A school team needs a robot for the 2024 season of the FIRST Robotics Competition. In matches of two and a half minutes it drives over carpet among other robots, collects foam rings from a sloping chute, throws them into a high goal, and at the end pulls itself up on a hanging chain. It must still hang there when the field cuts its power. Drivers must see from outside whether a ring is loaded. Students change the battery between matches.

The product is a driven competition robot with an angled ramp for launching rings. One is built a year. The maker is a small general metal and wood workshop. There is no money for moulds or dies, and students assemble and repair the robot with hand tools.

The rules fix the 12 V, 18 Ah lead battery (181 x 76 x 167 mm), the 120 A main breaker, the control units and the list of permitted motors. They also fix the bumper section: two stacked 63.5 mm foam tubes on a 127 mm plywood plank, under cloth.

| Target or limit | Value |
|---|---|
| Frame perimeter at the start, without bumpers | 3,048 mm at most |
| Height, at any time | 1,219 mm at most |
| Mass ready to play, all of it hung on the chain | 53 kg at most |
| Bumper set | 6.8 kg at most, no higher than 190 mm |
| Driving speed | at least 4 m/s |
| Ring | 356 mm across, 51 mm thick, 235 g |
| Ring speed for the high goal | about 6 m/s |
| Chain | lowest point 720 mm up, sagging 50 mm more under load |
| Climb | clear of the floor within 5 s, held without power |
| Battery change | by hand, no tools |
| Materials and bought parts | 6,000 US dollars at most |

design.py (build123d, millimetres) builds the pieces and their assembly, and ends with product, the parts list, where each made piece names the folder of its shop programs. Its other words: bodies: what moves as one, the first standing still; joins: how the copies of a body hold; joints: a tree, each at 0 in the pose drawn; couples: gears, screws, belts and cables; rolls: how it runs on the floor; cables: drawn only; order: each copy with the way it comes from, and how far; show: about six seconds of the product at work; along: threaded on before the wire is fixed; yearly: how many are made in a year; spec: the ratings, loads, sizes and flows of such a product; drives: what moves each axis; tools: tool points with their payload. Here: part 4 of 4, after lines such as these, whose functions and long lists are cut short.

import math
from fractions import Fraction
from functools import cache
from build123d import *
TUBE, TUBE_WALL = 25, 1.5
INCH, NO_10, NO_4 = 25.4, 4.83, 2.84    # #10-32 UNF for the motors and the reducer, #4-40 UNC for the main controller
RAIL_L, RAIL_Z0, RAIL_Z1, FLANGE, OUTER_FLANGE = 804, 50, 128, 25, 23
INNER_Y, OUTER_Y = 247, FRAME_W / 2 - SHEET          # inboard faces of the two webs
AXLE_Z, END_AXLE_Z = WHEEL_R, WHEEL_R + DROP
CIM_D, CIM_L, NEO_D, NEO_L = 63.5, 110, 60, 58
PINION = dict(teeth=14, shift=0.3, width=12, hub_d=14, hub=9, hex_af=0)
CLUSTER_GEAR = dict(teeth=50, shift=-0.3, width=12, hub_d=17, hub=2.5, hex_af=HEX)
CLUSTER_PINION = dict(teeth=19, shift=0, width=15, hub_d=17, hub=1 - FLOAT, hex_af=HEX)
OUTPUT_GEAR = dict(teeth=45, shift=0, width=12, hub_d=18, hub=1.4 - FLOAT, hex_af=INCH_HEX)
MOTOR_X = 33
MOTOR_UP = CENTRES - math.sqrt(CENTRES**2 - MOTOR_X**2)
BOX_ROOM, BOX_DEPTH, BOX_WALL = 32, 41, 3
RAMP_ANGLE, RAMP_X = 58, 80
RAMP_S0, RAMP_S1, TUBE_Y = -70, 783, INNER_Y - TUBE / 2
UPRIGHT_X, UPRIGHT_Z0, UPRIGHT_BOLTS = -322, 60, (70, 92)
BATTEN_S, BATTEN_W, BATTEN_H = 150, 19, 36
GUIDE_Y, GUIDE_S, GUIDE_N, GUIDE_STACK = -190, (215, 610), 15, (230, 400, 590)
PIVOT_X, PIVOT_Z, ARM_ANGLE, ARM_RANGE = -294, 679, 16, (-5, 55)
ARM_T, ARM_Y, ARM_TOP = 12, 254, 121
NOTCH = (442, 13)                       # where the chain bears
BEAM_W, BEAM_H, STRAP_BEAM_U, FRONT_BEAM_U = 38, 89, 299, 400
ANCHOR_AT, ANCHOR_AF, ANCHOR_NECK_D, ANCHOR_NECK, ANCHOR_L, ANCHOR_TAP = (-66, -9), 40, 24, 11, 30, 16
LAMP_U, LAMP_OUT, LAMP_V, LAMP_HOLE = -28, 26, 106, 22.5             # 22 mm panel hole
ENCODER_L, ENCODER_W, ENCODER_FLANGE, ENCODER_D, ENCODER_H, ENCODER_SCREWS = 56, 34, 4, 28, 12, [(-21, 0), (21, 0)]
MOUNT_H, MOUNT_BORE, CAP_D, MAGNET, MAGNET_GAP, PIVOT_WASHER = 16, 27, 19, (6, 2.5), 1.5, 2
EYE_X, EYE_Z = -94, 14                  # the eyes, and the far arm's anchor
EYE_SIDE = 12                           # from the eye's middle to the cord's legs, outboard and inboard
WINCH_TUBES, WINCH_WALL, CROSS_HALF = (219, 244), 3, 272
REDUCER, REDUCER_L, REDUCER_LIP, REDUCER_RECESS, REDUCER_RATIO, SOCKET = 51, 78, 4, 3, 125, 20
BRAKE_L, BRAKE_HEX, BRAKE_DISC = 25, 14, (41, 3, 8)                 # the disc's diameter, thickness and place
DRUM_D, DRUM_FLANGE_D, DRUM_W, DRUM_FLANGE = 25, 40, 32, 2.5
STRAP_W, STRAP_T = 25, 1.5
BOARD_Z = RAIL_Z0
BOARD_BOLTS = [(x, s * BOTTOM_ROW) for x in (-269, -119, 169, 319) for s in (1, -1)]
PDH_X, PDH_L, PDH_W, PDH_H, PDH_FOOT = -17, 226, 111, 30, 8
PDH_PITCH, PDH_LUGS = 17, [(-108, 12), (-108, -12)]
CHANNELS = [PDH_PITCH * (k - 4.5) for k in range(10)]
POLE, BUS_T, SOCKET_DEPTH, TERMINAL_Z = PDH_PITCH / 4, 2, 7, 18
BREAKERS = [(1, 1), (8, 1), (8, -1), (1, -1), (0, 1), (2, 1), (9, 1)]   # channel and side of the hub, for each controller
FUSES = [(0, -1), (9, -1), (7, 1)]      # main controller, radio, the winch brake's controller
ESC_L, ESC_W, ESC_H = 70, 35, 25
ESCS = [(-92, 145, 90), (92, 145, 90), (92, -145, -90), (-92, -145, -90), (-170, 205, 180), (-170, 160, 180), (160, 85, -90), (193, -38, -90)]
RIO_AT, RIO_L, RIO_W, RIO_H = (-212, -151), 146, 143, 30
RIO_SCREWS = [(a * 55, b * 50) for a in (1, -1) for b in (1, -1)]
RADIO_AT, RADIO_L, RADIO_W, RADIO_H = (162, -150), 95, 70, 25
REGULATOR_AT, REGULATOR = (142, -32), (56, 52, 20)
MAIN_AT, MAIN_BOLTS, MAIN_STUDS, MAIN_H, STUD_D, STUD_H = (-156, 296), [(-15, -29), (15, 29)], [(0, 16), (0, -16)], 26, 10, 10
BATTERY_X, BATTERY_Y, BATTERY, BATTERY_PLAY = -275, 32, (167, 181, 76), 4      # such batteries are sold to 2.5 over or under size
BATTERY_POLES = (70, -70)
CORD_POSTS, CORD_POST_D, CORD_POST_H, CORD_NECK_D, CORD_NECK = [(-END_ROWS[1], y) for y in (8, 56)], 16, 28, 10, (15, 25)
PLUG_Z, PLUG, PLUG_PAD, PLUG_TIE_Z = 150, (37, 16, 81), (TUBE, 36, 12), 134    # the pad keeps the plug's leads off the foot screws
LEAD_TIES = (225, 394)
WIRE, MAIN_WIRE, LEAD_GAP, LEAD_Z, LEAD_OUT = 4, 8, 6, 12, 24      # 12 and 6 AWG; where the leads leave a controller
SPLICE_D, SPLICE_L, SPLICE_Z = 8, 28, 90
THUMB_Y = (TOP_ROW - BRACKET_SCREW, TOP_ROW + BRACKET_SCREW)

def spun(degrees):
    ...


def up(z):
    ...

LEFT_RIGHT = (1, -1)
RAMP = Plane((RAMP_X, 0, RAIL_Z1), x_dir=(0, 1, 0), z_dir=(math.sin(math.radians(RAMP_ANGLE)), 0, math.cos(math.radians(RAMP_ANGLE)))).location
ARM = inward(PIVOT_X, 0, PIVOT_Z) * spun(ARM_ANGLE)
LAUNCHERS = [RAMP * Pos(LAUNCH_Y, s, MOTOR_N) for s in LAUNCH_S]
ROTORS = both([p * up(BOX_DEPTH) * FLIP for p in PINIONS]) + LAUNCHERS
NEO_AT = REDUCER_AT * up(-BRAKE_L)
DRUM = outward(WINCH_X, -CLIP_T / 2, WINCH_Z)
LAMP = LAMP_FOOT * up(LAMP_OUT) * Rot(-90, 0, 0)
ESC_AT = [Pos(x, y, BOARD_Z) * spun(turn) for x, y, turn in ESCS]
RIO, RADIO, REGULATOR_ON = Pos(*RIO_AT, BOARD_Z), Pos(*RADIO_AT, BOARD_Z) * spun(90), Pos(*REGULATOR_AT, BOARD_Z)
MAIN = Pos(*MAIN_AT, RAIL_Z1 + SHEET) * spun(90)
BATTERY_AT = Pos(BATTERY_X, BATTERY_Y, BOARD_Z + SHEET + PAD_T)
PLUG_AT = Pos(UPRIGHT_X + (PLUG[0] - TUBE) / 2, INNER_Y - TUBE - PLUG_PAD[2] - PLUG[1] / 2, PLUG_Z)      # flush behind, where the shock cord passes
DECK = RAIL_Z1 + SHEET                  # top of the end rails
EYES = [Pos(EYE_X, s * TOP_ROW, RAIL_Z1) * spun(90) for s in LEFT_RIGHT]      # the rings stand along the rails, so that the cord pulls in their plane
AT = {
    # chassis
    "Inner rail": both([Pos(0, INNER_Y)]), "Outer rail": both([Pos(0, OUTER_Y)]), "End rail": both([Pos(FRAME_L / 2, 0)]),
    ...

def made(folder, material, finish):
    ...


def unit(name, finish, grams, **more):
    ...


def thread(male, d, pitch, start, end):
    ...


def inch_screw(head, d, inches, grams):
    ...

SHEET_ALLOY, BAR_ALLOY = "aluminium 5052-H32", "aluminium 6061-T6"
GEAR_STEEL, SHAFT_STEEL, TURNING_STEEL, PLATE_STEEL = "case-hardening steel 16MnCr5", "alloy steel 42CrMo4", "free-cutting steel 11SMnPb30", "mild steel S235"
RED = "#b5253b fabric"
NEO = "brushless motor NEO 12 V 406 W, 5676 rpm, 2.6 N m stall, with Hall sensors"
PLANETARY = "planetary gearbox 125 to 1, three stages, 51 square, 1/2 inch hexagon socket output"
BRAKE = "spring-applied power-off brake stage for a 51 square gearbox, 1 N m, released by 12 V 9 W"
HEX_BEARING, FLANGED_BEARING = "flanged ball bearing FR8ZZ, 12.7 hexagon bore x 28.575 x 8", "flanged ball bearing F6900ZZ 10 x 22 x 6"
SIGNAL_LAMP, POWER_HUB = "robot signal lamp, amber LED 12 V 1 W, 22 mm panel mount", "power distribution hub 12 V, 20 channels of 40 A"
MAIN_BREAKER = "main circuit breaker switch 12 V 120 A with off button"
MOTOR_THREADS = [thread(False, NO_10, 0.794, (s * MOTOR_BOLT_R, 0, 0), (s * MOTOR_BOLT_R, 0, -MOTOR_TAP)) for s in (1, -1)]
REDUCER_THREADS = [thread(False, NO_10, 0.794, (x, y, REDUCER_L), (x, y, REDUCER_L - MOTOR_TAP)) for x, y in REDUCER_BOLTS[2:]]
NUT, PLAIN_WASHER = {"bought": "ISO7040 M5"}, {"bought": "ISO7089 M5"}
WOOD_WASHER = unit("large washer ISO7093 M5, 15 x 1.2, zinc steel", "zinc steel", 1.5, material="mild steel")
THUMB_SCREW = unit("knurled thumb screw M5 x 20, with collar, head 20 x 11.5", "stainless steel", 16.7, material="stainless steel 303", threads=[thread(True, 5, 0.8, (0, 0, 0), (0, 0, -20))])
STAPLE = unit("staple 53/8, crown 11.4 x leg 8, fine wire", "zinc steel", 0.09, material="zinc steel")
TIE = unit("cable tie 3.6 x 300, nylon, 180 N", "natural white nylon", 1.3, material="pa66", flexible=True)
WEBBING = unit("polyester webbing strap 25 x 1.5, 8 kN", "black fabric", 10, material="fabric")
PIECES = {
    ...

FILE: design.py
    "Tube screw": {"bought": "ISO7380 M5x35"},
    "Nut plate": made("nut_plate", PLATE_STEEL, "zinc steel"),
    "Winch fork": made("winch_fork", SHEET_ALLOY, "aluminium"),
    "Fork screw": {"bought": "ISO7380 M5x40"},
    "Fork nut": NUT,
    "NEO motor": unit(NEO, "black paint", 280, threads=MOTOR_THREADS),
    "NEO rotor": unit(NEO, "bright steel", 145),
    "Winch brake": unit(BRAKE, "black paint", 270),
    "Brake disc": unit(BRAKE, "bright steel", 20),
    "Reducer case": unit(PLANETARY, "dark grey paint", 380, threads=REDUCER_THREADS),
    "Reducer input": unit(PLANETARY, "bright steel", 115),
    "Reducer output": unit(PLANETARY, "bright steel", 115),
    "Winch motor screw": inch_screw("cap", NO_10, "4.5", 17),
    "Reducer screw": inch_screw("cap", NO_10, "1/2", 3.1),
    "Winch bearing inner": unit(HEX_BEARING, "bright steel", 8),
    "Winch bearing outer": unit(HEX_BEARING, "bright steel", 16),
    "Winch shaft": made("winch_shaft", SHAFT_STEEL, "bright steel"),
    "Winch clip": {"bought": "DIN6799 10"},
    "Winch drum": made("winch_drum", BAR_ALLOY, "aluminium"),
    "Drum spacer": made("drum_spacer", BAR_ALLOY, "aluminium"),
    "Strap turn": WEBBING,
    "Strap washer": unit("large or penny washer ISO7093 M4, 12 x 1, zinc steel", "zinc steel", 0.8, material="mild steel"),
    "Strap screw": {"bought": "ISO7380 M4x8"},
    "Weight plate": made("weight_plate", PLATE_STEEL, "zinc steel"),
    "Weight screw": {"bought": "ISO7380 M5x16"},
    "Weight nut": NUT,
    "Top weight": made("top_weight", PLATE_STEEL, "#6e6e72 paint"),
    "Top weight screw": {"bought": "ISO7380 M5x20"},
    "Top weight nut": NUT,
    "Weight bar": made("weight_bar", BAR_ALLOY, "aluminium"),
    "Bar tie": {**TIE, "bought": "cable tie 4.8 x 200, nylon, 220 N"},
    "Board": made("board", "plywood", "plywood"),
    "Board washer": WOOD_WASHER,
    "Board screw": {"bought": "ISO7380 M5x20"},
    "Board nut": NUT,
    "Power hub": unit(POWER_HUB, "#26262a plastic", 250),
    "Minus bus": unit(POWER_HUB, "copper", 90, material="copper"),
    "Plus bus": unit(POWER_HUB, "copper", 60, material="copper"),
    "Hub terminal": unit(POWER_HUB, "copper", 3, material="copper"),
    "Hub levers": unit(POWER_HUB, "#f26a1b plastic", 30),
    "Branch breaker": unit("plug-in circuit breaker 12 V 40 A, self-resetting", "#d9534a plastic", 6),
    "Fuse": unit("blade fuse 10 A", "red plastic", 2),
    "Main breaker": unit(MAIN_BREAKER, "black plastic", 110),
    "Breaker button": unit(MAIN_BREAKER, "red plastic", 2),
    "Stud boot": unit("insulating boot for a battery stud and ring lug", "black rubber", 2, material="rubber"),
    "Breaker screw": {"bought": "ISO4762 M5x20"},
    "Breaker nut": NUT,
    "Breaker plate": made("breaker_plate", SHEET_ALLOY, "aluminium"),
    "Breaker plate screw": {"bought": "ISO7380 M5x16"},
    "Breaker plate nut": NUT,
    "Unit screw": {"bought": "ISO4762 M5x25"},
    "Unit nut": NUT,
    "Motor controller": unit("motor controller SPARK MAX 12 V 60 A, CAN, brushed or brushless", "#303034 plastic", 113),
    "Controller tie": TIE,
    "Main controller": unit("robot controller roboRIO 12 V 45 W", "#8d9096 plastic", 330, threads=[thread(False, NO_4, 0.635, (x, y, 0), (x, y, 8)) for x, y in RIO_SCREWS]),
    "Controller screw": inch_screw("button", NO_4, "7/16", 0.6),
    "Radio": unit("wireless bridge radio 12 V 12 W", "white plastic", 110),
    "Radio tie": TIE,
    "Regulator": unit("voltage regulator module, 5.5 to 16 V in, 12 V 2 A out", "#303034 plastic", 51),
    "Regulator tie": TIE,
    "Battery tray": made("battery_tray", SHEET_ALLOY, "aluminium"),
    "Battery pad": made("battery_pad", "rubber", "black rubber"),
    "Battery cushion": made("battery_cushion", "foam", "black foam"),
    "Battery": unit("sealed lead-acid battery 12 V 18 Ah", "#3a3634 plastic", 5800),
    "Battery post": made("battery_post", BAR_ALLOY, "aluminium"),
    "Post screw": {"bought": "ISO7380 M5x20"},
    "Battery clamp": made("battery_clamp", SHEET_ALLOY, "aluminium"),
    "Clamp pad": made("clamp_pad", "rubber", "black rubber"),
    "Clamp post screw": THUMB_SCREW,
    "Clamp stud": made("clamp_stud", BAR_ALLOY, "aluminium"),
    "Clamp screw": {"bought": "ISO7380 M5x16"},
    "Clamp nut": NUT,
    "Cord post": made("cord_post", BAR_ALLOY, "aluminium"),
    "Cord post screw": {"bought": "ISO7380 M5x40"},
    "Cord post nut": NUT,
    "Splice": unit("insulated butt splice, 12 AWG", "#e6d22e plastic", 2),
    "Brake splice": unit("insulated step-down butt splice, 12 AWG to 18 AWG", "#e6d22e plastic", 2),
    "Battery plug": unit("two-pole battery connector SB50 120 A, mated pair", "#d2607e plastic", 70),
    "Plug pad": made("plug_pad", "rubber", "black rubber"),
    "Plug tie": TIE,
    "Lead tie": TIE,
    "Bumper bracket": made("bumper_bracket", SHEET_ALLOY, "aluminium"),
    "Bracket screw": {"bought": "ISO7380 M5x16"},
    "Bracket nut": NUT,
    "Bracket end screw": {"bought": "ISO7380 M5x16"},
    "Bracket end nut": NUT,
    "Thumb screw": THUMB_SCREW,
    "Side plank": made("side_plank", "plywood", "plywood"),
    "End plank": made("end_plank", "plywood", "plywood"),
    "Side packer": made("side_packer", "plywood", "plywood"),
    "Bumper pin": {"bought": "ISO2338 6x24"},
    "Corner angle": made("corner_angle", BAR_ALLOY, "aluminium"),
    "Angle screw": {"bought": "WOOD 4x16"},
    "Tee nut": unit("tee nut M5 x 8, four prongs, steel", "zinc steel", 2.7, material="mild steel", threads=[thread(False, 5, 0.8, (0, 0, -6.8), (0, 0, 1.2))]),
    "Side foam": made("side_foam", "foam", "blue foam"),
    "End foam": made("end_foam", "foam", "blue foam"),
    "Side cover": made("side_cover", "fabric", RED),
    "End cover": made("end_cover", "fabric", RED),
    "Cover panel": made("cover_panel", "fabric", RED),
    "Side staple": STAPLE,
    "End staple": STAPLE,
}


def c(name, *numbers):
    """The copies of a piece with these numbers, or all of them."""
    return [f"{name}-{k}" for k in numbers or range(1, len(AT[name]) + 1)]


def share(name, k, parts=2):
    """The k-th of equal shares of a piece's copies; of two, the left side's is the first."""
    each = len(AT[name]) // parts
    return c(name)[k * each:(k + 1) * each]


def point(place, x=0, y=0, z=0):
    return [round(v, 2) for v in (place * Pos(x, y, z)).position]


# ---------------------------------------------------------------- bodies and joints
X, Y, Z, BACK, DOWN = [1, 0, 0], [0, 1, 0], [0, 0, 1], [-1, 0, 0], [0, 0, -1]
NORMAL = [math.sin(math.radians(RAMP_ANGLE)), 0, math.cos(math.radians(RAMP_ANGLE))]
BODIES, JOINTS, COUPLES, JOINS, DRIVES, FLOOR_WHEELS = {"frame": c("Inner rail")}, [], [], [], [], []


def hinge(name, copies, place, axis=Y, **more):
    BODIES[name] = copies
    JOINTS.append({"name": name, "type": "hinge", "on": "frame", "moves": name, "at": point(place), "axis": axis, **more})


def join(kind, firsts, seconds):
    JOINS.extend([a, b, kind] for a, b in zip(firsts, seconds * len(firsts) if len(seconds) == 1 else seconds))


def rotor(k):
    return c("CIM rotor", k) + c("Motor key", k) + c("Push-on ring", k)


DRIVE_RATIO = CLUSTER_GEAR["teeth"] / PINION["teeth"] * OUTPUT_GEAR["teeth"] / CLUSTER_PINION["teeth"]     # 8.46
CIM_TORQUE, CIM_SPEED, GEAR_LOSS = {30: 0.51, 40: 0.69, 60: 1.07}, 5310 * 6, 0.9       # N m at so many amperes; degrees a second
for k, side in enumerate(("left", "right")):
    drive, cluster = f"{side} drive", f"{side} cluster"
    wheel, pulley = 3 * k + 1, 4 * k + 1
    hinge(drive, c("Wheel", wheel) + share("Tread", wheel - 1, 6) + c("Pulley", pulley, pulley + 1) + share("Pulley screw", 2 * k, 4) + share("Wheel hub", k) + share("Hub spacer", k)
          + share("Output shaft", k) + share("Output gear", k) + share("Gear clip", k) + share("Hex bearing inner", k) + c("Gearbox bearing inner", 2 * k + 1), AT["Wheel"][wheel - 1])
    hinge(cluster, share("Cluster shaft", k) + share("Cluster gear", k) + share("Cluster pinion", k) + c("Gearbox bearing inner", 2 * k + 2) + c("Flanged bearing inner", k + 1), AT["Cluster gear"][k])
    COUPLES.append({"follows": cluster, "drive": drive, "ratio": -OUTPUT_GEAR["teeth"] / CLUSTER_PINION["teeth"], "between": share("Cluster pinion", k) + share("Output gear", k)})
    FLOOR_WHEELS.append([drive, *share("Tread", wheel - 1, 6)])
    for e, end in enumerate(("front", "rear")[::1 - 2 * k]):
        name, motor = f"{side} {end} wheel", 2 * k + e + 1
        hinge(name, c("Wheel", wheel + 1 + e) + share("Tread", wheel + e, 6) + c("Pulley", pulley + 2 + e) + share("Pulley screw", pulley + 1 + e, 8) + share("Wheel bearing outer", 2 * k + e, 4), AT["Wheel"][wheel + e])
        COUPLES.append({"follows": name, "drive": drive, "between": c("Pulley", pulley + 2 + e, pulley + e), "belt": f"Belt-{motor}"})
        hinge(f"{side} {end} motor", rotor(motor) + c("Motor pinion", motor), ROTORS[motor - 1])
        COUPLES.append({"follows": f"{side} {end} motor", "drive": cluster, "ratio": -CLUSTER_GEAR["teeth"] / PINION["teeth"], "between": c("Motor pinion", motor) + share("Cluster gear", k)})
        join("press", share("Wheel bearing outer", 2 * k + e, 4), c("Wheel", wheel + 1 + e))
    # Rated at 30 A a motor, the main breaker's 120 A for all four; the peak is the controllers' limit of 60 A.
    # Two motors drive each side, and the ratings are those of both; "by" names one of them
    DRIVES.append({"joint": drive, "by": c("CIM motor", 2 * k + 1) + c("CIM rotor", 2 * k + 1), "rated": round(2 * CIM_TORQUE[30] * DRIVE_RATIO * GEAR_LOSS, 1),
                   "peak": round(2 * CIM_TORQUE[60] * DRIVE_RATIO * GEAR_LOSS, 1), "speed": round(CIM_SPEED / DRIVE_RATIO), "brake": False})
    join("press", share("Gearbox bearing outer", k), share("Gearbox housing", k))
    join("press", share("Gearbox bearing inner", k), share("Output shaft", k) + share("Cluster shaft", k))
    join("press", share("Hex bearing outer", k) + c("Flanged bearing outer", k + 1), share("Inner rail", k) + share("Outer rail", k) + share("Inner rail", k))
    join("press", c("Flanged bearing inner", k + 1), share("Cluster shaft", k))
    join("press", share("Gearbox dowel", k), share("Gearbox housing", k))
    join("glue", share("End plank", k) + share("Side packer", k), share("Side plank", k))
    join("sew", share("End cover", k), share("Side cover", k))      # the cloths are drawn without seam allowances

for k, name in enumerate(("launch wheel", "feed wheel")):
    hinge(name, rotor(5 + k) + share("Launcher hub", k) + share("Launcher core", k) + share("Launcher tyre", k) + share("Core screw", k), LAUNCHERS[k], NORMAL)
    DRIVES.append({"joint": name, "by": c("CIM motor", 5 + k) + c("CIM rotor", 5 + k), "rated": CIM_TORQUE[40], "peak": CIM_TORQUE[60], "speed": CIM_SPEED, "brake": False})

# The strap pulls the arms down; the shock cord on the tails lifts them when it is paid out. Over their 55 degrees the drum takes in 231 mm.
# The strap's lever falls from 301 to 100 mm and the drum fills from a radius of 15.2 to 18.5, so the ratio falls from 20 to 5.4; the couple has its mean, and a strap only pulls
# The drive is rated at the worst point, fully down. The hanging robot asks 225 N m of the arms there: 2.3 kN in the strap, 42 N m at the drum, 20 A.
# Each of the drum's bearings then carries half of its static rating of 2.3 kN, and the brake holds 0.34 of its 1 N m.
ARM_PIECES = ("Near arm", "Far arm", "Strap beam", "Front beam", "Beam screw", "Beam cheek", "Cheek screw", "Edge strip", "Cord anchor", "Anchor screw",
              "Lamp bracket", "Lamp screw", "Lamp body", "Lamp lens", "Lamp nut", "Encoder mount", "Arm encoder", "Encoder screw", "Strap loop")
WINCH_PIECES = ("Winch shaft", "Winch clip", "Winch drum", "Drum spacer", "Winch bearing inner", "Strap turn", "Strap washer", "Strap screw", "Reducer output")
WINCH_RATIO, LEAST_RATIO, REDUCER_LOSS = 14.3, 5.4, 0.75
NEO_RATED, NEO_LIMIT, NEO_SPEED = 0.58, 0.7, 5676 * 6      # N m at 25 A and at the controller's limit of 30 A; degrees a second
hinge("arms", [copy for name in ARM_PIECES for copy in c(name)], ARM, range=list(ARM_RANGE))
hinge("winch", [copy for name in WINCH_PIECES for copy in c(name)], DRUM)
hinge("winch motor", c("NEO rotor") + c("Reducer input") + c("Brake disc") + c("Motor key", 7), NEO_AT)
COUPLES += [{"follows": "winch", "drive": "arms", "ratio": -WINCH_RATIO, "cable": True},      # the strap runs onto the drum's rear side, so the drum turns against the arms
            {"follows": "winch motor", "drive": "winch", "ratio": REDUCER_RATIO, "between": ["Reducer input-1", "Reducer output-1"], "unit": True}]
DRIVES.append({"joint": "arms", "by": ["NEO motor-1", "NEO rotor-1"], "rated": round(NEO_RATED * REDUCER_RATIO * REDUCER_LOSS * LEAST_RATIO),
               "peak": round(NEO_LIMIT * REDUCER_RATIO * REDUCER_LOSS * LEAST_RATIO), "speed": round(NEO_SPEED / REDUCER_RATIO / WINCH_RATIO), "brake": True})

join("glue", c("Tread"), [wheel for wheel in c("Wheel") for _ in range(2)])
join("glue", c("Launcher tyre") + c("Edge strip") + c("Battery pad") + c("Clamp pad"), c("Launcher core") + c("Near arm") + c("Battery tray") + c("Battery clamp"))
join("clamp", c("Push-on ring"), c("CIM rotor"))
join("glue", c("Battery cushion"), c("Battery tray"))
join("press", c("Winch bearing outer"), c("Winch fork"))
join("glue", c("Beam cheek") + c("Beam cheek"), c("Far arm") + c("Near arm") + c("Strap beam", 1, 1))
join("glue", c("Magnet cap") + c("Encoder magnet") + c("Plug pad") + c("Bumper pin"), c("Pivot bolt", 1) + c("Magnet cap") + c("Upright", 1) + c("End plank"))
join("press", c("Stud boot"), c("Main breaker"))
join("press", c("Branch breaker") + c("Fuse"), c("Power hub"))      # their blades plug into spring contacts
join("sew", c("Cover panel"), c("End cover"))
join("tie", c("Strap loop") + c("Controller tie") + c("Radio tie") + c("Regulator tie"), c("Strap beam") + c("Motor controller") + c("Radio") + c("Regulator"))
join("tie", c("Bar tie"), c("Weight bar"))
join("tie", c("Plug tie"), c("Upright", 1))
join("tie", c("Plug tie") + c("Lead tie"), c("Battery plug") + c("Upright", 1, 1, 2, 2))
join("press", c("Tee nut"), [plank for plank in c("End plank") for _ in THUMB_Y])      # their prongs are hammered into the wood
# Lens, button and levers belong to bought units; the button and the levers move in them, and are drawn fixed
join("snap", c("Lamp lens") + c("Breaker button") + c("Hub levers"), c("Lamp body") + c("Main breaker") + c("Power hub", 1, 1))

# ---------------------------------------------------------------- cables
# Supply: a 12 V rail. Battery, 18 Ah - 13 mm2 leads - SB50 plug - 120 A main breaker, whose red button cuts everything - power hub.
# Hub, seven channels of 40 A on 3.3 mm2 wire, each to a 60 A motor controller:
#   controllers 1 and 2 - left drive motors; 3 and 4 - right drive motors; 5 - launch motor; 6 - feed motor (two leads each, limited to 60 A);
#   controller 7 - winch motor (three phases, limited to 30 A), a six-core lead from its Hall sensors, and a three-core lead (5 V, 20 mA) from the arms' encoder.
#   The encoder is absolute and reads the pivot itself, so the arms' limits hold after every power-off, however the strap has stretched.
# The breakers are thermal: they carry the 240 A of four drive motors at their limit for some seconds. The launcher runs in bursts, with the robot standing.
# Hub, two channels fused at 10 A on 0.8 mm2 wire: main controller (4 A); regulator, which holds the radio (1 A) at 12 V while the battery sags.
# Hub, one channel fused at 10 A on 3.3 mm2 wire to controller 8, whose output alone feeds the winch brake's coil (12 V, 0.75 A, on 0.8 mm2 leads).
#   It is set to brushed mode, and to coast so that the coil's current dies at once; it is on only while the winch motor is driven
# Main controller: a CAN pair through all eight controllers to the hub; Ethernet to the radio; 12 V, 0.1 A to the signal lamp.
# Disable and emergency stop come by radio; they, or a lost link or CAN bus, turn off all eight controllers: the motors stop and the brake closes. There are no fans.
# Springs apply the brake whenever its current stops, so the robot stays hanging with the main breaker open or the plug out.
# The heavy leads end in bolted ring lugs under heat-shrink sleeves, the others in lever terminals or plugs; all are drawn ending on their terminals' faces
def lead(d, finish, *corners, radius=60):
    """A cable along straight legs, rounded at each corner. A corner is a point of the frame, or (body, point)."""
    bodies = [p[0] if isinstance(p[0], str) else "frame" for p in corners]
    points = [Vector(*(p[1] if isinstance(p[0], str) else p)) for p in corners]
    legs = [b - a for a, b in zip(points, points[1:])]
    ways, last = [leg.normalized() for leg in legs], len(legs) - 1
    stations = [(bodies[0], points[0], ways[0])]
    for k in range(1, last + 1):
        room = min(legs[k - 1].length / (1 if k == 1 else 2), legs[k].length / (1 if k == last else 2))
        cut = min(room, radius * math.tan(math.radians(ways[k - 1].get_angle(ways[k])) / 2))
        stations += [(bodies[k], points[k] - ways[k - 1] * cut, ways[k - 1]), (bodies[k], points[k] + ways[k] * cut, ways[k])]
    stations.append((bodies[-1], points[-1], ways[-1]))
    kept = [stations[0]] + [s for before, s in zip(stations, stations[1:-1]) if min((s[1] - before[1]).length, (s[1] - points[-1]).length) > 2] + [stations[-1]]
    return {"d": d, "finish": finish, "through": [[body, [round(v, 1) for v in at], [round(v, 3) for v in way]] for body, at, way in kept]}


def moved(p, x=0, y=0, z=0):
    return p[0] + x, p[1] + y, p[2] + z


def hop(d, finish, a, b, z):
    """Up from one socket, across at height z and down into another."""
    return lead(d, finish, a, (*a[:2], z), (*b[:2], z), b)


def terminal(channel, side, pole):
    return CHANNELS[channel] - side * pole * POLE, side * PDH_W / 2, BOARD_Z + TERMINAL_Z


def controller_end(k, end, pole, out=0):
    """end: -1 for the supply side, 1 for the motor side; pole: 1 for plus."""
    return point(ESC_AT[k], end * (ESC_L / 2 + out), pole * LEAD_GAP, LEAD_Z)


def socket(k, end, y=0):
    return point(ESC_AT[k], end * 24, y, ESC_H - 3)


def rio_socket(x, y):
    return point(RIO, x, y, RIO_H - 4)


def on_arm(u, v, out):
    return "arms", point(ARM, u, v, out)


RED_WIRE, BLACK_WIRE, WHITE_WIRE, POLES = "#a01c20 plastic", "black plastic", "white plastic", (1, -1)
COLOUR = {1: RED_WIRE, -1: BLACK_WIRE, 0: WHITE_WIRE}
CABLES = []
for p in POLES:
    for k in range(4):                  # drive motors
        start, side = terminal(*BREAKERS[k], p), BREAKERS[k][1]
        CABLES.append(lead(WIRE, COLOUR[p], start, moved(start, y=side * 16), controller_end(k, -1, p, 16), controller_end(k, -1, p)))
        bend, top = controller_end(k, 1, p, LEAD_OUT), 146 + 4 * p
        tail = (math.copysign(MOTOR_X, ESCS[k][0]) + 8 * p, side * (INNER_Y - BOX_DEPTH - CIM_L), AXLE_Z + MOTOR_UP + 14)
        CABLES.append(lead(WIRE, COLOUR[p], controller_end(k, 1, p), bend, (*bend[:2], top), (tail[0], side * 70, top), moved(tail, y=-side * 26), tail, radius=20))
    for k in (4, 5):                    # launcher motors
        start, bend, high = terminal(*BREAKERS[k], p), controller_end(k, -1, p, 27 - 9 * (k - 4)), 86 + 12 * (k - 4) - 3 * p
        rise = moved(start, y=22)
        CABLES.append(lead(WIRE, COLOUR[p], start, rise, (*rise[:2], high), (bend[0], rise[1], high), (*bend[:2], high), bend, controller_end(k, -1, p), radius=12))
        bend, tail = controller_end(k, 1, p, LEAD_OUT), LAUNCHERS[k - 4] * Pos(-8 * p, 0, -CIM_L)
        CABLES.append(lead(WIRE, COLOUR[p], controller_end(k, 1, p), bend, (*bend[:2], 200), (-290 + 30 * (k - 4), 180 - 6 * p, 340), point(tail, z=-35), point(tail), radius=22))
    start = terminal(*BREAKERS[6], p)   # winch controller
    CABLES.append(lead(WIRE, COLOUR[p], start, moved(start, y=22 + 3 * p), (125 - 3 * p, 100 + 3 * p, start[2]), (125 - 3 * p, 150 + 3 * p, start[2]), controller_end(6, -1, p, 30 + 3 * p), controller_end(6, -1, p)))
    start, end = terminal(*FUSES[0], p), rio_socket(58, 40 + 3 * p)      # main controller and radio
    CABLES.append(lead(2.2, COLOUR[p], start, moved(start, y=-20), moved(start, -25, -28, 45 + 3 * p), moved(end, z=40 + 3 * p), end))
    start, end = terminal(*FUSES[1], p), point(REGULATOR_ON, -20, -10 - 4 * p, REGULATOR[2] - 4)
    CABLES.append(lead(2.2, COLOUR[p], start, moved(start, y=-16 - 4 * p), moved(start, 20, -16 - 4 * p, 30), moved(end, z=32), end))
    start, end = point(REGULATOR_ON, 20, -10 - 4 * p, REGULATOR[2] - 4), point(RADIO, RADIO_L / 2 - 3, 10 + 2 * p, 12)
    CABLES.append(lead(2.2, COLOUR[p], start, moved(start, z=26 - 4 * p), moved(end, 0, 34, 30 - 4 * p), moved(end, y=24), end))
    start, bend = terminal(*FUSES[2], p), controller_end(7, -1, p, 17 + 3 * p)       # winch brake: fuse to controller, controller to splice, splice to coil
    CABLES.append(lead(WIRE, COLOUR[p], start, moved(start, y=16 + 3 * p), moved(start, 14, 22 + 3 * p, 27), (106 + 3 * p, 77 + 3 * p, 95), (122 + 3 * p, *bend[1:]), bend, controller_end(7, -1, p), radius=14))
    bend, end = controller_end(7, 1, p, LEAD_OUT), point(NEO_AT, -REDUCER / 2, 10 + 2 * p, BRAKE_L / 2)
    crimp = (*bend[:2], SPLICE_Z + SPLICE_L / 2)
    CABLES.append(lead(WIRE, COLOUR[p], controller_end(7, 1, p), bend, crimp, radius=20))
    CABLES.append(lead(2.2, COLOUR[p], crimp, moved(crimp, z=32), moved(end, x=-30), end, radius=12))
    tab = point(BATTERY_AT, BATTERY[0] / 2 + 8, BATTERY_POLES[p < 0], 55)        # battery and plug
    top = point(PLUG_AT, 9.5 * p, 0, PLUG[2] / 2)
    CABLES.append(lead(MAIN_WIRE, COLOUR[p], tab, moved(tab, z=70), (-255 + 10 * p, 120 + 8 * p, 215), moved(top, z=42), top))
    start = rio_socket(-58, -40 + 2 * p)                                # signal lamp, with a loop at the pivot
    tie = (UPRIGHT_X + TUBE / 2 + 3, -TUBE_Y + 2 * p, LEAD_TIES[1])
    CABLES.append(lead(2, COLOUR[p], start, moved(start, z=70), moved(tie, z=-25), moved(tie, z=40), moved(tie, 8, -8, 170), moved(tie, 26, -48, 235),
                       on_arm(-22 + 2 * p, 0, 284), on_arm(LAMP_U + 3 * p, 45, ARM_Y + ARM_T + LAMP_OUT), ("arms", point(LAMP, 3 * p, 0, -32))))
FOOT = {p: point(PLUG_AT, 9.5 * p, 0, -PLUG[2] / 2) for p in POLES}      # plug, main breaker and hub: round the battery, and over the shock cord
STUDS = [point(MAIN, x - STUD_D / 2, y, MAIN_H + STUD_H / 2) for x, y in MAIN_STUDS]
LUGS_AT, OVER = [(*at, BOARD_Z + PDH_H + 8) for at in PDH_LUGS], STUDS[0][2]

CABLES += [lead(MAIN_WIRE, RED_WIRE, FOOT[1], moved(FOOT[1], z=-45), (-254, 212, 64), (-254, 226, OVER), moved(STUDS[0], y=-62), STUDS[0], radius=26),
           lead(MAIN_WIRE, RED_WIRE, STUDS[1], moved(STUDS[1], y=-200), (-128, 20, OVER), (*PDH_LUGS[1], OVER - 20), LUGS_AT[1], radius=26),
           lead(MAIN_WIRE, BLACK_WIRE, FOOT[-1], moved(FOOT[-1], z=-50), (-262, 172, 60), (-258, 182, OVER), (-160, 182, OVER), (-150, 60, OVER - 30), (*PDH_LUGS[0], OVER - 30), LUGS_AT[0], radius=26)]
for p in (1, 0, -1):                    # winch motor: three phases
    bend, tail = controller_end(6, 1, 1.5 * p, LEAD_OUT), NEO_AT * up(-7) * spun(225 + 10 * p)
    CABLES.append(lead(WIRE, COLOUR[p], controller_end(6, 1, 1.5 * p), bend, (*bend[:2], 150), (165 + 6 * p, -105, 228), point(tail, NEO_D / 2 + 25), point(tail, NEO_D / 2), radius=22))
start = point(NEO_AT * up(-7) * spun(270), NEO_D / 2)
CABLES.append(lead(3.5, BLACK_WIRE, start, moved(start, z=45), (140, -60, 270), moved(socket(6, 1, -5), z=90), socket(6, 1, -5)))      # Hall sensors
outside, tie = -(ARM_Y + ARM_T + MOUNT_H + ENCODER_H / 2), (UPRIGHT_X + TUBE / 2 + 3, TUBE_Y, LEAD_TIES[1])       # arms' encoder, with a loop at the pivot
CABLES.append(lead(3, BLACK_WIRE, on_arm(0, -ENCODER_D / 2, outside), on_arm(0, -45, outside), moved(tie, 10, 70, 190), moved(tie, 0, 30, 110), moved(tie, z=40), (*tie[:2], 190),
                   (-60, 190, 190), (150, 110, 170), moved(socket(6, 1, 5), z=60), socket(6, 1, 5), radius=25))
CAN = [3, 2, 7, 6, 1, 0, 5, 4]          # the controllers in the order of the bus
CAN_ENDS = [rio_socket(58, -40), *(socket(k, -1, y) for k in CAN for y in (-6, 6)), (PDH_X + 100, 0, BOARD_Z + PDH_H)]
CABLES += [hop(2.5, "#b9c227 plastic", a, b, z) for a, b, z in zip(CAN_ENDS[::2], CAN_ENDS[1::2], (105, 138, 112, 100, 105, 134, 115, 105, 132))]
start, end = point(RADIO, RADIO_L / 2 - 3, -10, 12), rio_socket(58, 14)
CABLES.append(lead(5, WHITE_WIRE, start, moved(start, y=35), moved(start, -20, 40, 95), moved(end, z=82), end))                 # Ethernet

# The strap twists on its way from the drum to the beam; its spare end hangs down.
# It is one length of 25 mm webbing, drawn as round cables between a closed turn on the drum and a closed loop on the beam
WEB, CORD, LATEX = "black fabric", "#3d9a55 fabric", "#d8bd85 rubber"
LEAVES_DRUM = ("winch", point(DRUM, -DRUM_D / 2 - STRAP_T - 4))
for s in (1, -1):
    CABLES.append(lead(8, WEB, LEAVES_DRUM, (202, 0, 240), on_arm(STRAP_BEAM_U + s * (STRAP_W / 2 - 6), ARM_TOP - BEAM_H - STRAP_T, 0)))
CABLES.append(lead(5, WEB, on_arm(STRAP_BEAM_U, ARM_TOP - BEAM_H - STRAP_T, 8), (8, -8, 470)))
# One doubled 8 mm shock cord, stretched to 210 N: from a taped hook on the near tail down to an eye, round both uprights and the two posts behind the battery, and through the far eye up to the far tail.
# It lifts with 28 N m at the top and 16 at the bottom, against 8 to 10 of the arms' weight. It is drawn as cables, without its force
HOOK_X, HOOK_Y, HOOK_Z = -288, 273, 575
EYE_POINTS = [point(at, z=EYE_Z) for at in EYES]
for s, eye in zip(LEFT_RIGHT, EYE_POINTS):
    hook = (HOOK_X, s * HOOK_Y, HOOK_Z)
    tape, neck = moved(hook, -26, 0, 34), on_arm(ANCHOR_AT[0] + 12, ANCHOR_AT[1] - 12, -s * (ARM_Y + ARM_T + ANCHOR_NECK / 2))
    CABLES += [lead(8, "black rubber", neck, tape), lead(20, "black rubber", tape, hook), lead(8, CORD, hook, moved(eye, y=s * EYE_SIDE), eye, radius=8)]
ROUND_UPRIGHTS = [(UPRIGHT_X - TUBE / 2 - 5, s * (INNER_Y + 5), RAIL_Z1 + EYE_Z) for s in LEFT_RIGHT]
ROUND_POSTS = [(x - CORD_NECK_D / 2 - 4.5, y, DECK + sum(CORD_NECK) / 2) for x, y in CORD_POSTS[::-1]]
INSIDE_EYES = [moved(eye, y=-s * EYE_SIDE) for s, eye in zip(LEFT_RIGHT, EYE_POINTS)]
CABLES.append(lead(8, CORD, EYE_POINTS[0], INSIDE_EYES[0], ROUND_UPRIGHTS[0], *ROUND_POSTS, ROUND_UPRIGHTS[1], INSIDE_EYES[1], EYE_POINTS[1], radius=8))
# Latex tubing, tied across the frame; three lengths start with a turn round the near upright.
TURN = [(UPRIGHT_X + a * (TUBE / 2 + 3), -TUBE_Y + b * (TUBE / 2 + 3)) for a, b in ((1, 1), (1, -1), (-1, -1), (-1, 1))]
CABLES += [lead(4, LATEX, *[(*at, z) for at in TURN], (UPRIGHT_X, INNER_Y - TUBE, far), radius=3) for z, far in ((243, 370), (205, 300))]
CABLES.append(lead(4, LATEX, *[(*at, 434) for at in (TURN[0], *TURN[:0:-1])], point(RAMP, -INNER_Y - 3, 490, 0), radius=3))
CABLES += [lead(4, LATEX, a, b) for a, b in [((UPRIGHT_X + 10, TUBE - INNER_Y, 415), (UPRIGHT_X + 10, INNER_Y - TUBE, 275)), (point(RAMP, -INNER_Y - 3, 310, 0), (-80, -INNER_Y - 6, RAIL_Z1)),
                                             (point(RAMP, -190, BATTEN_S, TUBE + BATTEN_H + 2), (WINCH_TUBES[0] - 14, 235, RAIL_Z1 + TUBE)),
                                             (point(RAMP, INNER_Y + 3, 200, TUBE), (185, INNER_Y + 8, RAIL_Z1))]]

# ---------------------------------------------------------------- order of assembly
def put(copies, way, travel):
    return {"put": copies, "from": way, "travel": travel}


def wrap(copies, how):
    return {"put": copies, "in_place": how}


def group(name, steps, way, travel):
    return [{"group": name, "steps": steps}, put([f"@{name}"], way, travel)]


def back(way):
    return [-v for v in way]


OUT = (Y, back(Y))                      # away from the middle, on the left and the right side


def bearing(kind, number):
    return c(f"{kind} bearing inner", number) + c(f"{kind} bearing outer", number)


def gearbox_steps(k):
    out, motors = OUT[k], (2 * k + 1, 2 * k + 2)
    steps = [{"put": share("Gearbox housing", k)}]
    for m in motors:
        steps += group(f"motor {m}", motor_steps(m), back(out), 50)
    # Each shaft is pressed into its bearing on the bench, with the anvil under the inner ring; a tube over the shaft then pushes the outer ring into the housing.
    # The cluster gear passes the output shaft before the clip goes on, with long-nose pliers.
    shaft = [{"put": bearing("Gearbox", 2 * k + 1)}, put(share("Output shaft", k), out, 20)]
    cluster = [{"put": bearing("Gearbox", 2 * k + 2)}, put(share("Cluster shaft", k), out, 20)]
    return steps + [put(share("Gearbox dowel", k), out, 20), put(share("Motor bush", k), out, 50), put(share("Drive motor screw", k), out, 60),
                    put(c("Motor pinion", *motors), out, 50), put(c("Push-on ring", *motors), out, 30),
                    *group(f"cluster shaft {k + 1}", cluster, out, 50), *group(f"output shaft {k + 1}", shaft, out, 50), put(share("Cluster gear", k), out, 135),
                    reach(share("Gear clip", k), times((BACK, X)[k], 18), times(out, 130)), put(share("Cluster pinion", k), out, 130), put(share("Output gear", k), out, 130)]


def motor_steps(m, kind=("CIM motor", "CIM rotor"), number=None):
    key = AT["Motor key"][m - 1]
    return [{"put": c(kind[0], number or m) + c(kind[1], number or m)}, put(c("Motor key", m), [b - a for a, b in zip(point(key), point(key, z=10))], 15)]


def wheel_steps(k, w):
    """Wheel w of side k: 0 is the centre one."""
    out, n = OUT[k], 3 * k + w
    inboard, outboard = share("Tread", n, 6)
    steps = [{"put": c("Wheel", n + 1)}, put([inboard], back(out), 30), put([outboard], out, 30)]
    if w:
        axle = 2 * k + w
        steps += [put(bearing("Wheel", 2 * axle - 1), back(out), 20), put(c("Short spacer", 2 * axle - 1), out, 40), put(bearing("Wheel", 2 * axle), out, 20)]
    for p in (w + 1,) if w else (0, 1):
        way = out if p % 2 else back(out)
        steps += [put(c("Pulley", 4 * k + p + 1), way, 20)] + ([] if w else [put(c("Wheel hub", 2 * k + p + 1), way, 30)]) + [put(share("Pulley screw", 4 * k + p, 8), way, 40)]
    return steps


def bumper_steps(k):
    out, ends = OUT[k], ((X, BACK), (BACK, X))[k]
    steps = [{"put": share("Side plank", k)}, put(share("Side packer", k), back(out), 20), put(share("End plank", k), back(out), 20)]
    for e, way in enumerate(ends):
        n = 2 * k + e
        screws = share("Angle screw", n, 4)
        steps += [put(share("Tee nut", n, 4) + share("Bumper pin", n, 4), way, 30), put(share("Corner angle", n, 4), way, 70), put(screws[2 * e:2 * e + 2], out, 30), put(screws[2 - 2 * e:4 - 2 * e], way, 30)]
        steps += [put([foam], way, 80) for foam in share("End foam", n, 4)]
    steps += [put([foam], out, 80) for foam in share("Side foam", k)] + [wrap([cloth], "wound") for cloth in share("Side cover", k) + share("End cover", k)]
    steps += [put(share("Cover panel", k), back(out), 20), put(share("Side staple", k), back(out), 20)]
    return steps + [put(share("End staple", 2 * k + e, 4), back(way), 20) for e, way in enumerate(ends)]


def reach(copies, *moves):
    """A way in of several moves, given from the place outward."""
    return {"put": copies, "path": [list(move) for move in moves]}


def times(way, length):
    return [round(v * length, 2) for v in way]


def bolted(screws, nuts_, way, travel=50):
    return [put(screws, way, travel), put(nuts_, back(way), 15)]


def bolt(name, way, travel=50):
    return bolted(c(f"{name} screw"), c(f"{name} nut"), way, travel)


def chassis_nuts(name, way, numbers=()):
    """Nuts under a flange come along their screws: outboard ones from the side, inboard ones from above, through the open middle."""
    steps = []
    for copy in c(name, *numbers):
        x, y, _ = point(AT[name][int(copy.rpartition("-")[2]) - 1])
        inboard = [(0, -math.copysign(max(abs(y) - 200, 5), y), 0), (-math.copysign(45, x), 0, 0), times(Z, 120)]
        steps.append(reach([copy], times(way, 12), *([(0, math.copysign(120, y), 0)] if abs(y) > INNER_Y else inboard)))
    return steps


def feet(k, pair):
    """Bolts the upright (0) or the ramp rail (1) of side k to the inner rail."""
    return [put(share("Foot screw", 2 * k + pair, 4), OUT[k], 50), reach(share("Foot nut", 2 * k + pair, 4), times(OUT[k], -12), times(Z, 100))]


def splices(end):
    """Those ahead of the middle (1), or behind it and under the launcher (-1)."""
    return [copy for copy, at in zip(c("Splice"), AT["Splice"]) if end * at.position.X > 0]


# Screws that go into tapped metal take medium threadlocker, but for the thumb screws and those with a patch; the hexagon nuts have nylon inserts
# The guide, rail and cover screws pass through polycarbonate, so they go in dry and their patch holds them. A washer on a clear sheet is drawn to 0.7 N m over the screw's drag
ORDER = [{"put": c("End rail", 2)}]
for k in (0, 1):
    rail = [{"put": share("Inner rail", k)}, put(bearing("Hex", 2 * k + 1), back(OUT[k]), 20), put(bearing("Flanged", k + 1), back(OUT[k]), 20),
            *group(f"gearbox {k + 1}", gearbox_steps(k), back(OUT[k]), 130), *bolted(share("Gearbox screw", k), share("Gearbox nut", k), OUT[k], 70),
            put(c("Eye bolt", k + 1), Z, 30), put(c("Eye nut", k + 1), DOWN, 15), put(share("Standoff", k), OUT[k], 20), put(share("Inner standoff screw", k), back(OUT[k]), 30)]
    ORDER += group(f"inner rail {k + 1}", rail, X, 60)
ORDER += [put(c("End rail", 1), X, 60), put(c("Inner corner screw"), DOWN, 30), *chassis_nuts("Inner corner nut", Z), put(c("Bumper bracket"), Z, 30),
          put(c("Bracket screw") + c("Bracket end screw"), Z, 30), *chassis_nuts("Bracket nut", DOWN), *chassis_nuts("Bracket end nut", DOWN)]

winch = [{"put": c("Winch fork")}]
for k in (0, 1):
    sleeves = share("Winch sleeve", k)
    winch += group(f"winch tube {k + 1}", [{"put": share("Winch tube", k)}, put(sleeves[:2], Z, 30), put(sleeves[2:], DOWN, 30)], DOWN, 30)
winch += [*bolt("Fork", Z, 90),
          *(put(bearing("Winch", k + 1), back(OUT[k]), 15) for k in (0, 1)), put(c("Winch drum"), Z, 70), put(c("Drum spacer"), Z, 70), put(c("Winch shaft"), Y, 110), put(c("Winch clip"), Z, 50),
          wrap(c("Strap turn"), "wound"), put(c("Strap washer"), Z, 30), put(c("Strap screw"), Z, 40),
          put(c("Reducer case") + c("Reducer input") + c("Reducer output"), back(Y), 40), put(c("Reducer screw"), Y, 100), put(c("Winch brake") + c("Brake disc"), back(Y), 30),
          *group("winch motor", motor_steps(7, ("NEO motor", "NEO rotor"), 1), back(Y), 50), put(c("Winch motor screw"), Y, 200)]
ORDER += [put(c("Weight plate"), Z, 60), *bolt("Weight", Z), put(c("Top weight"), Z, 40), *bolt("Top weight", Z), *group("winch", winch, Z, 60),
          *(reach(c("Nut plate", k + 1), times(DOWN, 10), times(OUT[k], 120)) for k in (0, 1)), put(c("Tube screw"), Z, 50)]

board = [{"put": c("Board")}, put(c("Power hub") + c("Minus bus") + c("Plus bus") + c("Hub terminal") + c("Hub levers"), Z, 30), put(c("Unit screw"), Z, 60),
         put(c("Board washer")[len(BOARD_BOLTS):], DOWN, 20), put(c("Unit nut"), DOWN, 15),
         put(c("Branch breaker") + c("Fuse"), Z, 30), put(c("Motor controller") + c("Main controller") + c("Radio") + c("Regulator") + c("Battery tray"), Z, 40),
         wrap(c("Controller tie") + c("Radio tie") + c("Regulator tie"), "tied"), put(c("Controller screw"), DOWN, 20), put(c("Battery pad") + c("Battery cushion") + c("Battery post"), Z, 40), put(c("Post screw"), DOWN, 30)]
ORDER += [*group("board", board, DOWN, 120), put(c("Board washer")[:len(BOARD_BOLTS)], DOWN, 10), put(c("Board screw"), DOWN, 30), put(c("Board nut", *range(1, 7)), Z, 100), reach(c("Board nut", 7, 8), times(Z, 12), times(BACK, 140), times(Z, 120)),
          put(c("Clamp stud") + c("Cord post"), Z, 20), put(c("Clamp screw") + c("Cord post screw"), Z, 50),
          *(reach([nut], times(DOWN, 12), times(X, 70), times(Z, 120)) for nut in c("Clamp nut") + c("Cord post nut"))]
# The battery is changed by hand: pull the plug, undo two thumb screws, slide the clamp forward and lift both out.
ORDER += [put(c("Battery"), Z, 120), {"group": "clamp", "steps": [{"put": c("Battery clamp")}, put(c("Clamp pad"), DOWN, 10)]}, reach(["@clamp"], times(X, 30), times(Z, 60)), put(c("Clamp post screw"), Z, 30)]
breaker = [{"put": c("Breaker plate")}, put(c("Main breaker") + c("Breaker button"), Z, 30), *bolt("Breaker", Z), put(c("Stud boot"), Z, 20)]
ORDER += [{"group": "main breaker", "steps": breaker}, reach(["@main breaker"], times(BACK, 5), times(Z, 40)), put(c("Breaker plate screw"), Z, 30), *chassis_nuts("Breaker plate nut", DOWN)]

for k in (0, 1):
    ORDER += [*group(f"upright {k + 1}", [{"put": share("Upright", k)}, put(c("Crush sleeve", 8 * k + 1, 8 * k + 2), Y, 30)], Z, 120), *feet(k, 0)]
ORDER += [put(c("Plug pad"), back(Y), 20), put(c("Battery plug"), Z, 100), wrap(c("Plug tie") + c("Lead tie"), "tied"), put(splices(-1), Z, 60)]

# The launcher is built on the bench, where a driver reaches both its faces, and is then lowered onto the uprights.
UNDER, launcher, motors = back(NORMAL), [{"put": c("Cross tube")}], [{"put": c("Motor plate")}]
for k in (0, 1):
    sleeves = c("Crush sleeve")[8 * k + 2:8 * k + 8]
    launcher += group(f"ramp rail {k + 1}", [{"put": share("Ramp rail", k)}, put(sleeves[:2], Y, 30), put(sleeves[2:], NORMAL, 30)], OUT[k], 30)
    motors += group(f"motor {5 + k}", motor_steps(5 + k), UNDER, 50)
motors += [put(c("Launcher motor screw"), NORMAL, 40), put(c("Launcher hub"), NORMAL, 40), put(c("Push-on ring", 5, 6), NORMAL, 20)]
launcher += [put(c("Corner gusset"), NORMAL, 20), put(c("Corner rivet"), NORMAL, 20), put(c("Batten"), NORMAL, 20), put(c("Batten washer"), NORMAL, 10), *bolt("Batten", NORMAL, 80),
             put(c("Launcher floor"), UNDER, 30), put(c("Floor screw"), NORMAL, 50), put(c("Floor washer"), UNDER, 15), put(c("Floor nut"), UNDER, 15),
             *group("launcher motors", motors, UNDER, 50), put(c("Rail washer"), UNDER, 10), put(c("Rail screw"), UNDER, 45), put(c("Rail spacer"), NORMAL, 20)]
for k in (0, 1):
    launcher += group(f"launcher wheel {k + 1}", [{"put": share("Launcher core", k)}, put(share("Launcher tyre", k), NORMAL, 30)], NORMAL, 40)
launcher += [put(c("Core screw"), NORMAL, 40), put(c("Guide washer"), UNDER, 10), put(c("Guide screw"), UNDER, 60), put(c("Guide spacer"), NORMAL, 60),
             *group("guide", [{"put": c("Guide")}, put(c("Crush sleeve")[-len(GUIDE_STACK):], NORMAL, 30)], NORMAL, 50), put(c("Cover spacer"), NORMAL, 30),
             put(c("Launcher cover"), NORMAL, 30), put(c("Cover washer"), NORMAL, 10), put(c("Cover screw"), NORMAL, 20)]
ORDER += [*group("launcher", launcher, Z, 200), *feet(0, 1), *feet(1, 1), put(splices(1) + c("Brake splice"), Z, 60), put(c("Pivot gusset", 1), Y, 20), put(share("Gusset rivet", 0), Y, 20),
          put(c("Pivot rod"), back(Y), 520), put(c("Pivot gusset", 2), back(Y), 20), put(share("Gusset rivet", 1), back(Y), 20)]
for k in (0, 1):
    ORDER += [put(share("Short spacer", k)[1::2], OUT[k], 110)]
    for w in range(3):
        ORDER += group(f"wheel {3 * k + w + 1}", wheel_steps(k, w), OUT[k], 130)
    outer = [{"put": share("Outer rail", k)}, put(bearing("Hex", 2 * k + 2), back(OUT[k]), 40)]
    # The belts are endless: each is looped over its two pulleys before the end wheel is drawn out onto its axle
    ORDER += [wrap(share("Belt", k), "wound"), put(share("Long spacer", k) + share("Hub spacer", k), OUT[k], 60), *group(f"outer rail {k + 1}", outer, OUT[k], 50),
              put(share("Outer standoff screw", k), OUT[k], 30), put(share("Axle bolt", k), OUT[k], 120)]
    ORDER += [reach([nut], times(OUT[k], -16), times(Z, 25), times(BACK, 115 if (k + e) % 2 == 0 else 1), times(Z, 120)) for e, nut in enumerate(share("Axle nut", k))]
ORDER += [put(share("Outer corner screw", 0), Z, 30), put(share("Outer corner screw", 1), DOWN, 30)]
for k, at in enumerate(AT["Outer corner nut"]):     # out from under the end rail, and up beside the wheel
    x, y, z = point(at)
    ORDER.append(reach(c("Outer corner nut", k + 1), times(Z, AXLE_Z + 20 - z), (0, -math.copysign(18, y), 0), (-math.copysign(42, x), 0, 0), times(Z, 120)))
ORDER += [put(c("Weight bar"), Z, 60), wrap(c("Bar tie"), "tied")]

ARM_UP = [-math.sin(math.radians(ARM_ANGLE)), 0, math.cos(math.radians(ARM_ANGLE))]
near = [{"put": c("Near arm")}, put(c("Edge strip") + c("Cord anchor", 1) + c("Lamp bracket"), back(Y), 20), put(c("Anchor screw", 1), Y, 40), put(c("Lamp screw"), back(Y), 60),
        put(c("Beam cheek", 2), Y, 20), put(share("Cheek screw", 1), Y, 30),
        put(c("Lamp body") + c("Lamp lens"), ARM_UP, 50), put(c("Lamp nut"), back(ARM_UP), 40)]
far = [{"put": c("Far arm")}, put(c("Cord anchor", 2), Y, 20), put(c("Anchor screw", 2), back(Y), 40), put(c("Beam cheek", 1), back(Y), 20), put(share("Cheek screw", 0), back(Y), 30)]
ORDER += [put(c("Pivot sleeve"), Y, 20), put(c("Floating sleeve"), back(Y), 20), *group("far arm", far, Y, 30), *group("near arm", near, back(Y), 30)]
ORDER += [step for k in (0, 1) for step in (put(share("Pivot washer", k), OUT[k], 20), put(share("Pivot bolt", k), OUT[k], 50))]
ORDER += [put(c(name), Y, 40) for name in ("Magnet cap", "Encoder magnet", "Encoder mount", "Arm encoder", "Encoder screw")]
ORDER += [put(c("Strap beam") + c("Front beam"), ARM_UP, 150), *(put(share("Beam screw", k), OUT[k], 70) for k in (0, 1)), wrap(c("Strap loop"), "tied")]
for k in (0, 1):
    ORDER += [{"group": f"bumper {k + 1}", "steps": bumper_steps(k)}, reach([f"@bumper {k + 1}"], times(Z, 190), times(OUT[k], 400))]
ORDER += [reach(screws, times(way, 25), times(Z, 80)) for screws, way in ((c("Thumb screw")[:4], BACK), (c("Thumb screw")[4:], X))]

product = {
    "name": "FRC competition robot with ring launcher and chain climber",
    "yearly": 1,                        # a school team builds one robot a season
    "pieces": PIECES, "bodies": BODIES, "joins": JOINS, "joints": JOINTS, "couples": COUPLES, "drives": DRIVES,
    "rolls": {"along": X, "wheels": FLOOR_WHEELS},
    "tools": [{"on": "Batten-1", "at": point(RAMP, 0, BATTEN_S + 188, TUBE), "payload_kg": 0.235},      # one ring
              {"on": "Front beam-1", "at": point(ARM, *NOTCH), "payload_kg": 53}],      # the whole robot hangs here, so the load really acts upward, on both arms' notches
    "cables": CABLES, "order": ORDER,
    # Seen through the cover, the launcher's wheels turn clockwise to shoot.
    "show": [{"move": {"roll": -500}, "seconds": 0.9}, {"move": {"launch wheel": -1080}, "seconds": 0.5, "steady": True},
             {"move": {"launch wheel": -2520, "feed wheel": -1440}, "seconds": 0.7, "steady": True}, {"move": {"roll": 0}, "seconds": 0.9},
             {"move": {"arms": ARM_RANGE[1]}, "seconds": 3.3, "steady": True}],
    "spec": {"grams": 49000, "volts": 12, "size": [988, 868, 959],
             "loads": [{"on": f"{side} arm-1", "newtons": 260, "way": Z, "at": point(ARM, *NOTCH, s * (ARM_Y + ARM_T / 2))} for side, s in (("Near", 1), ("Far", -1))]},      # hanging on the chain
}
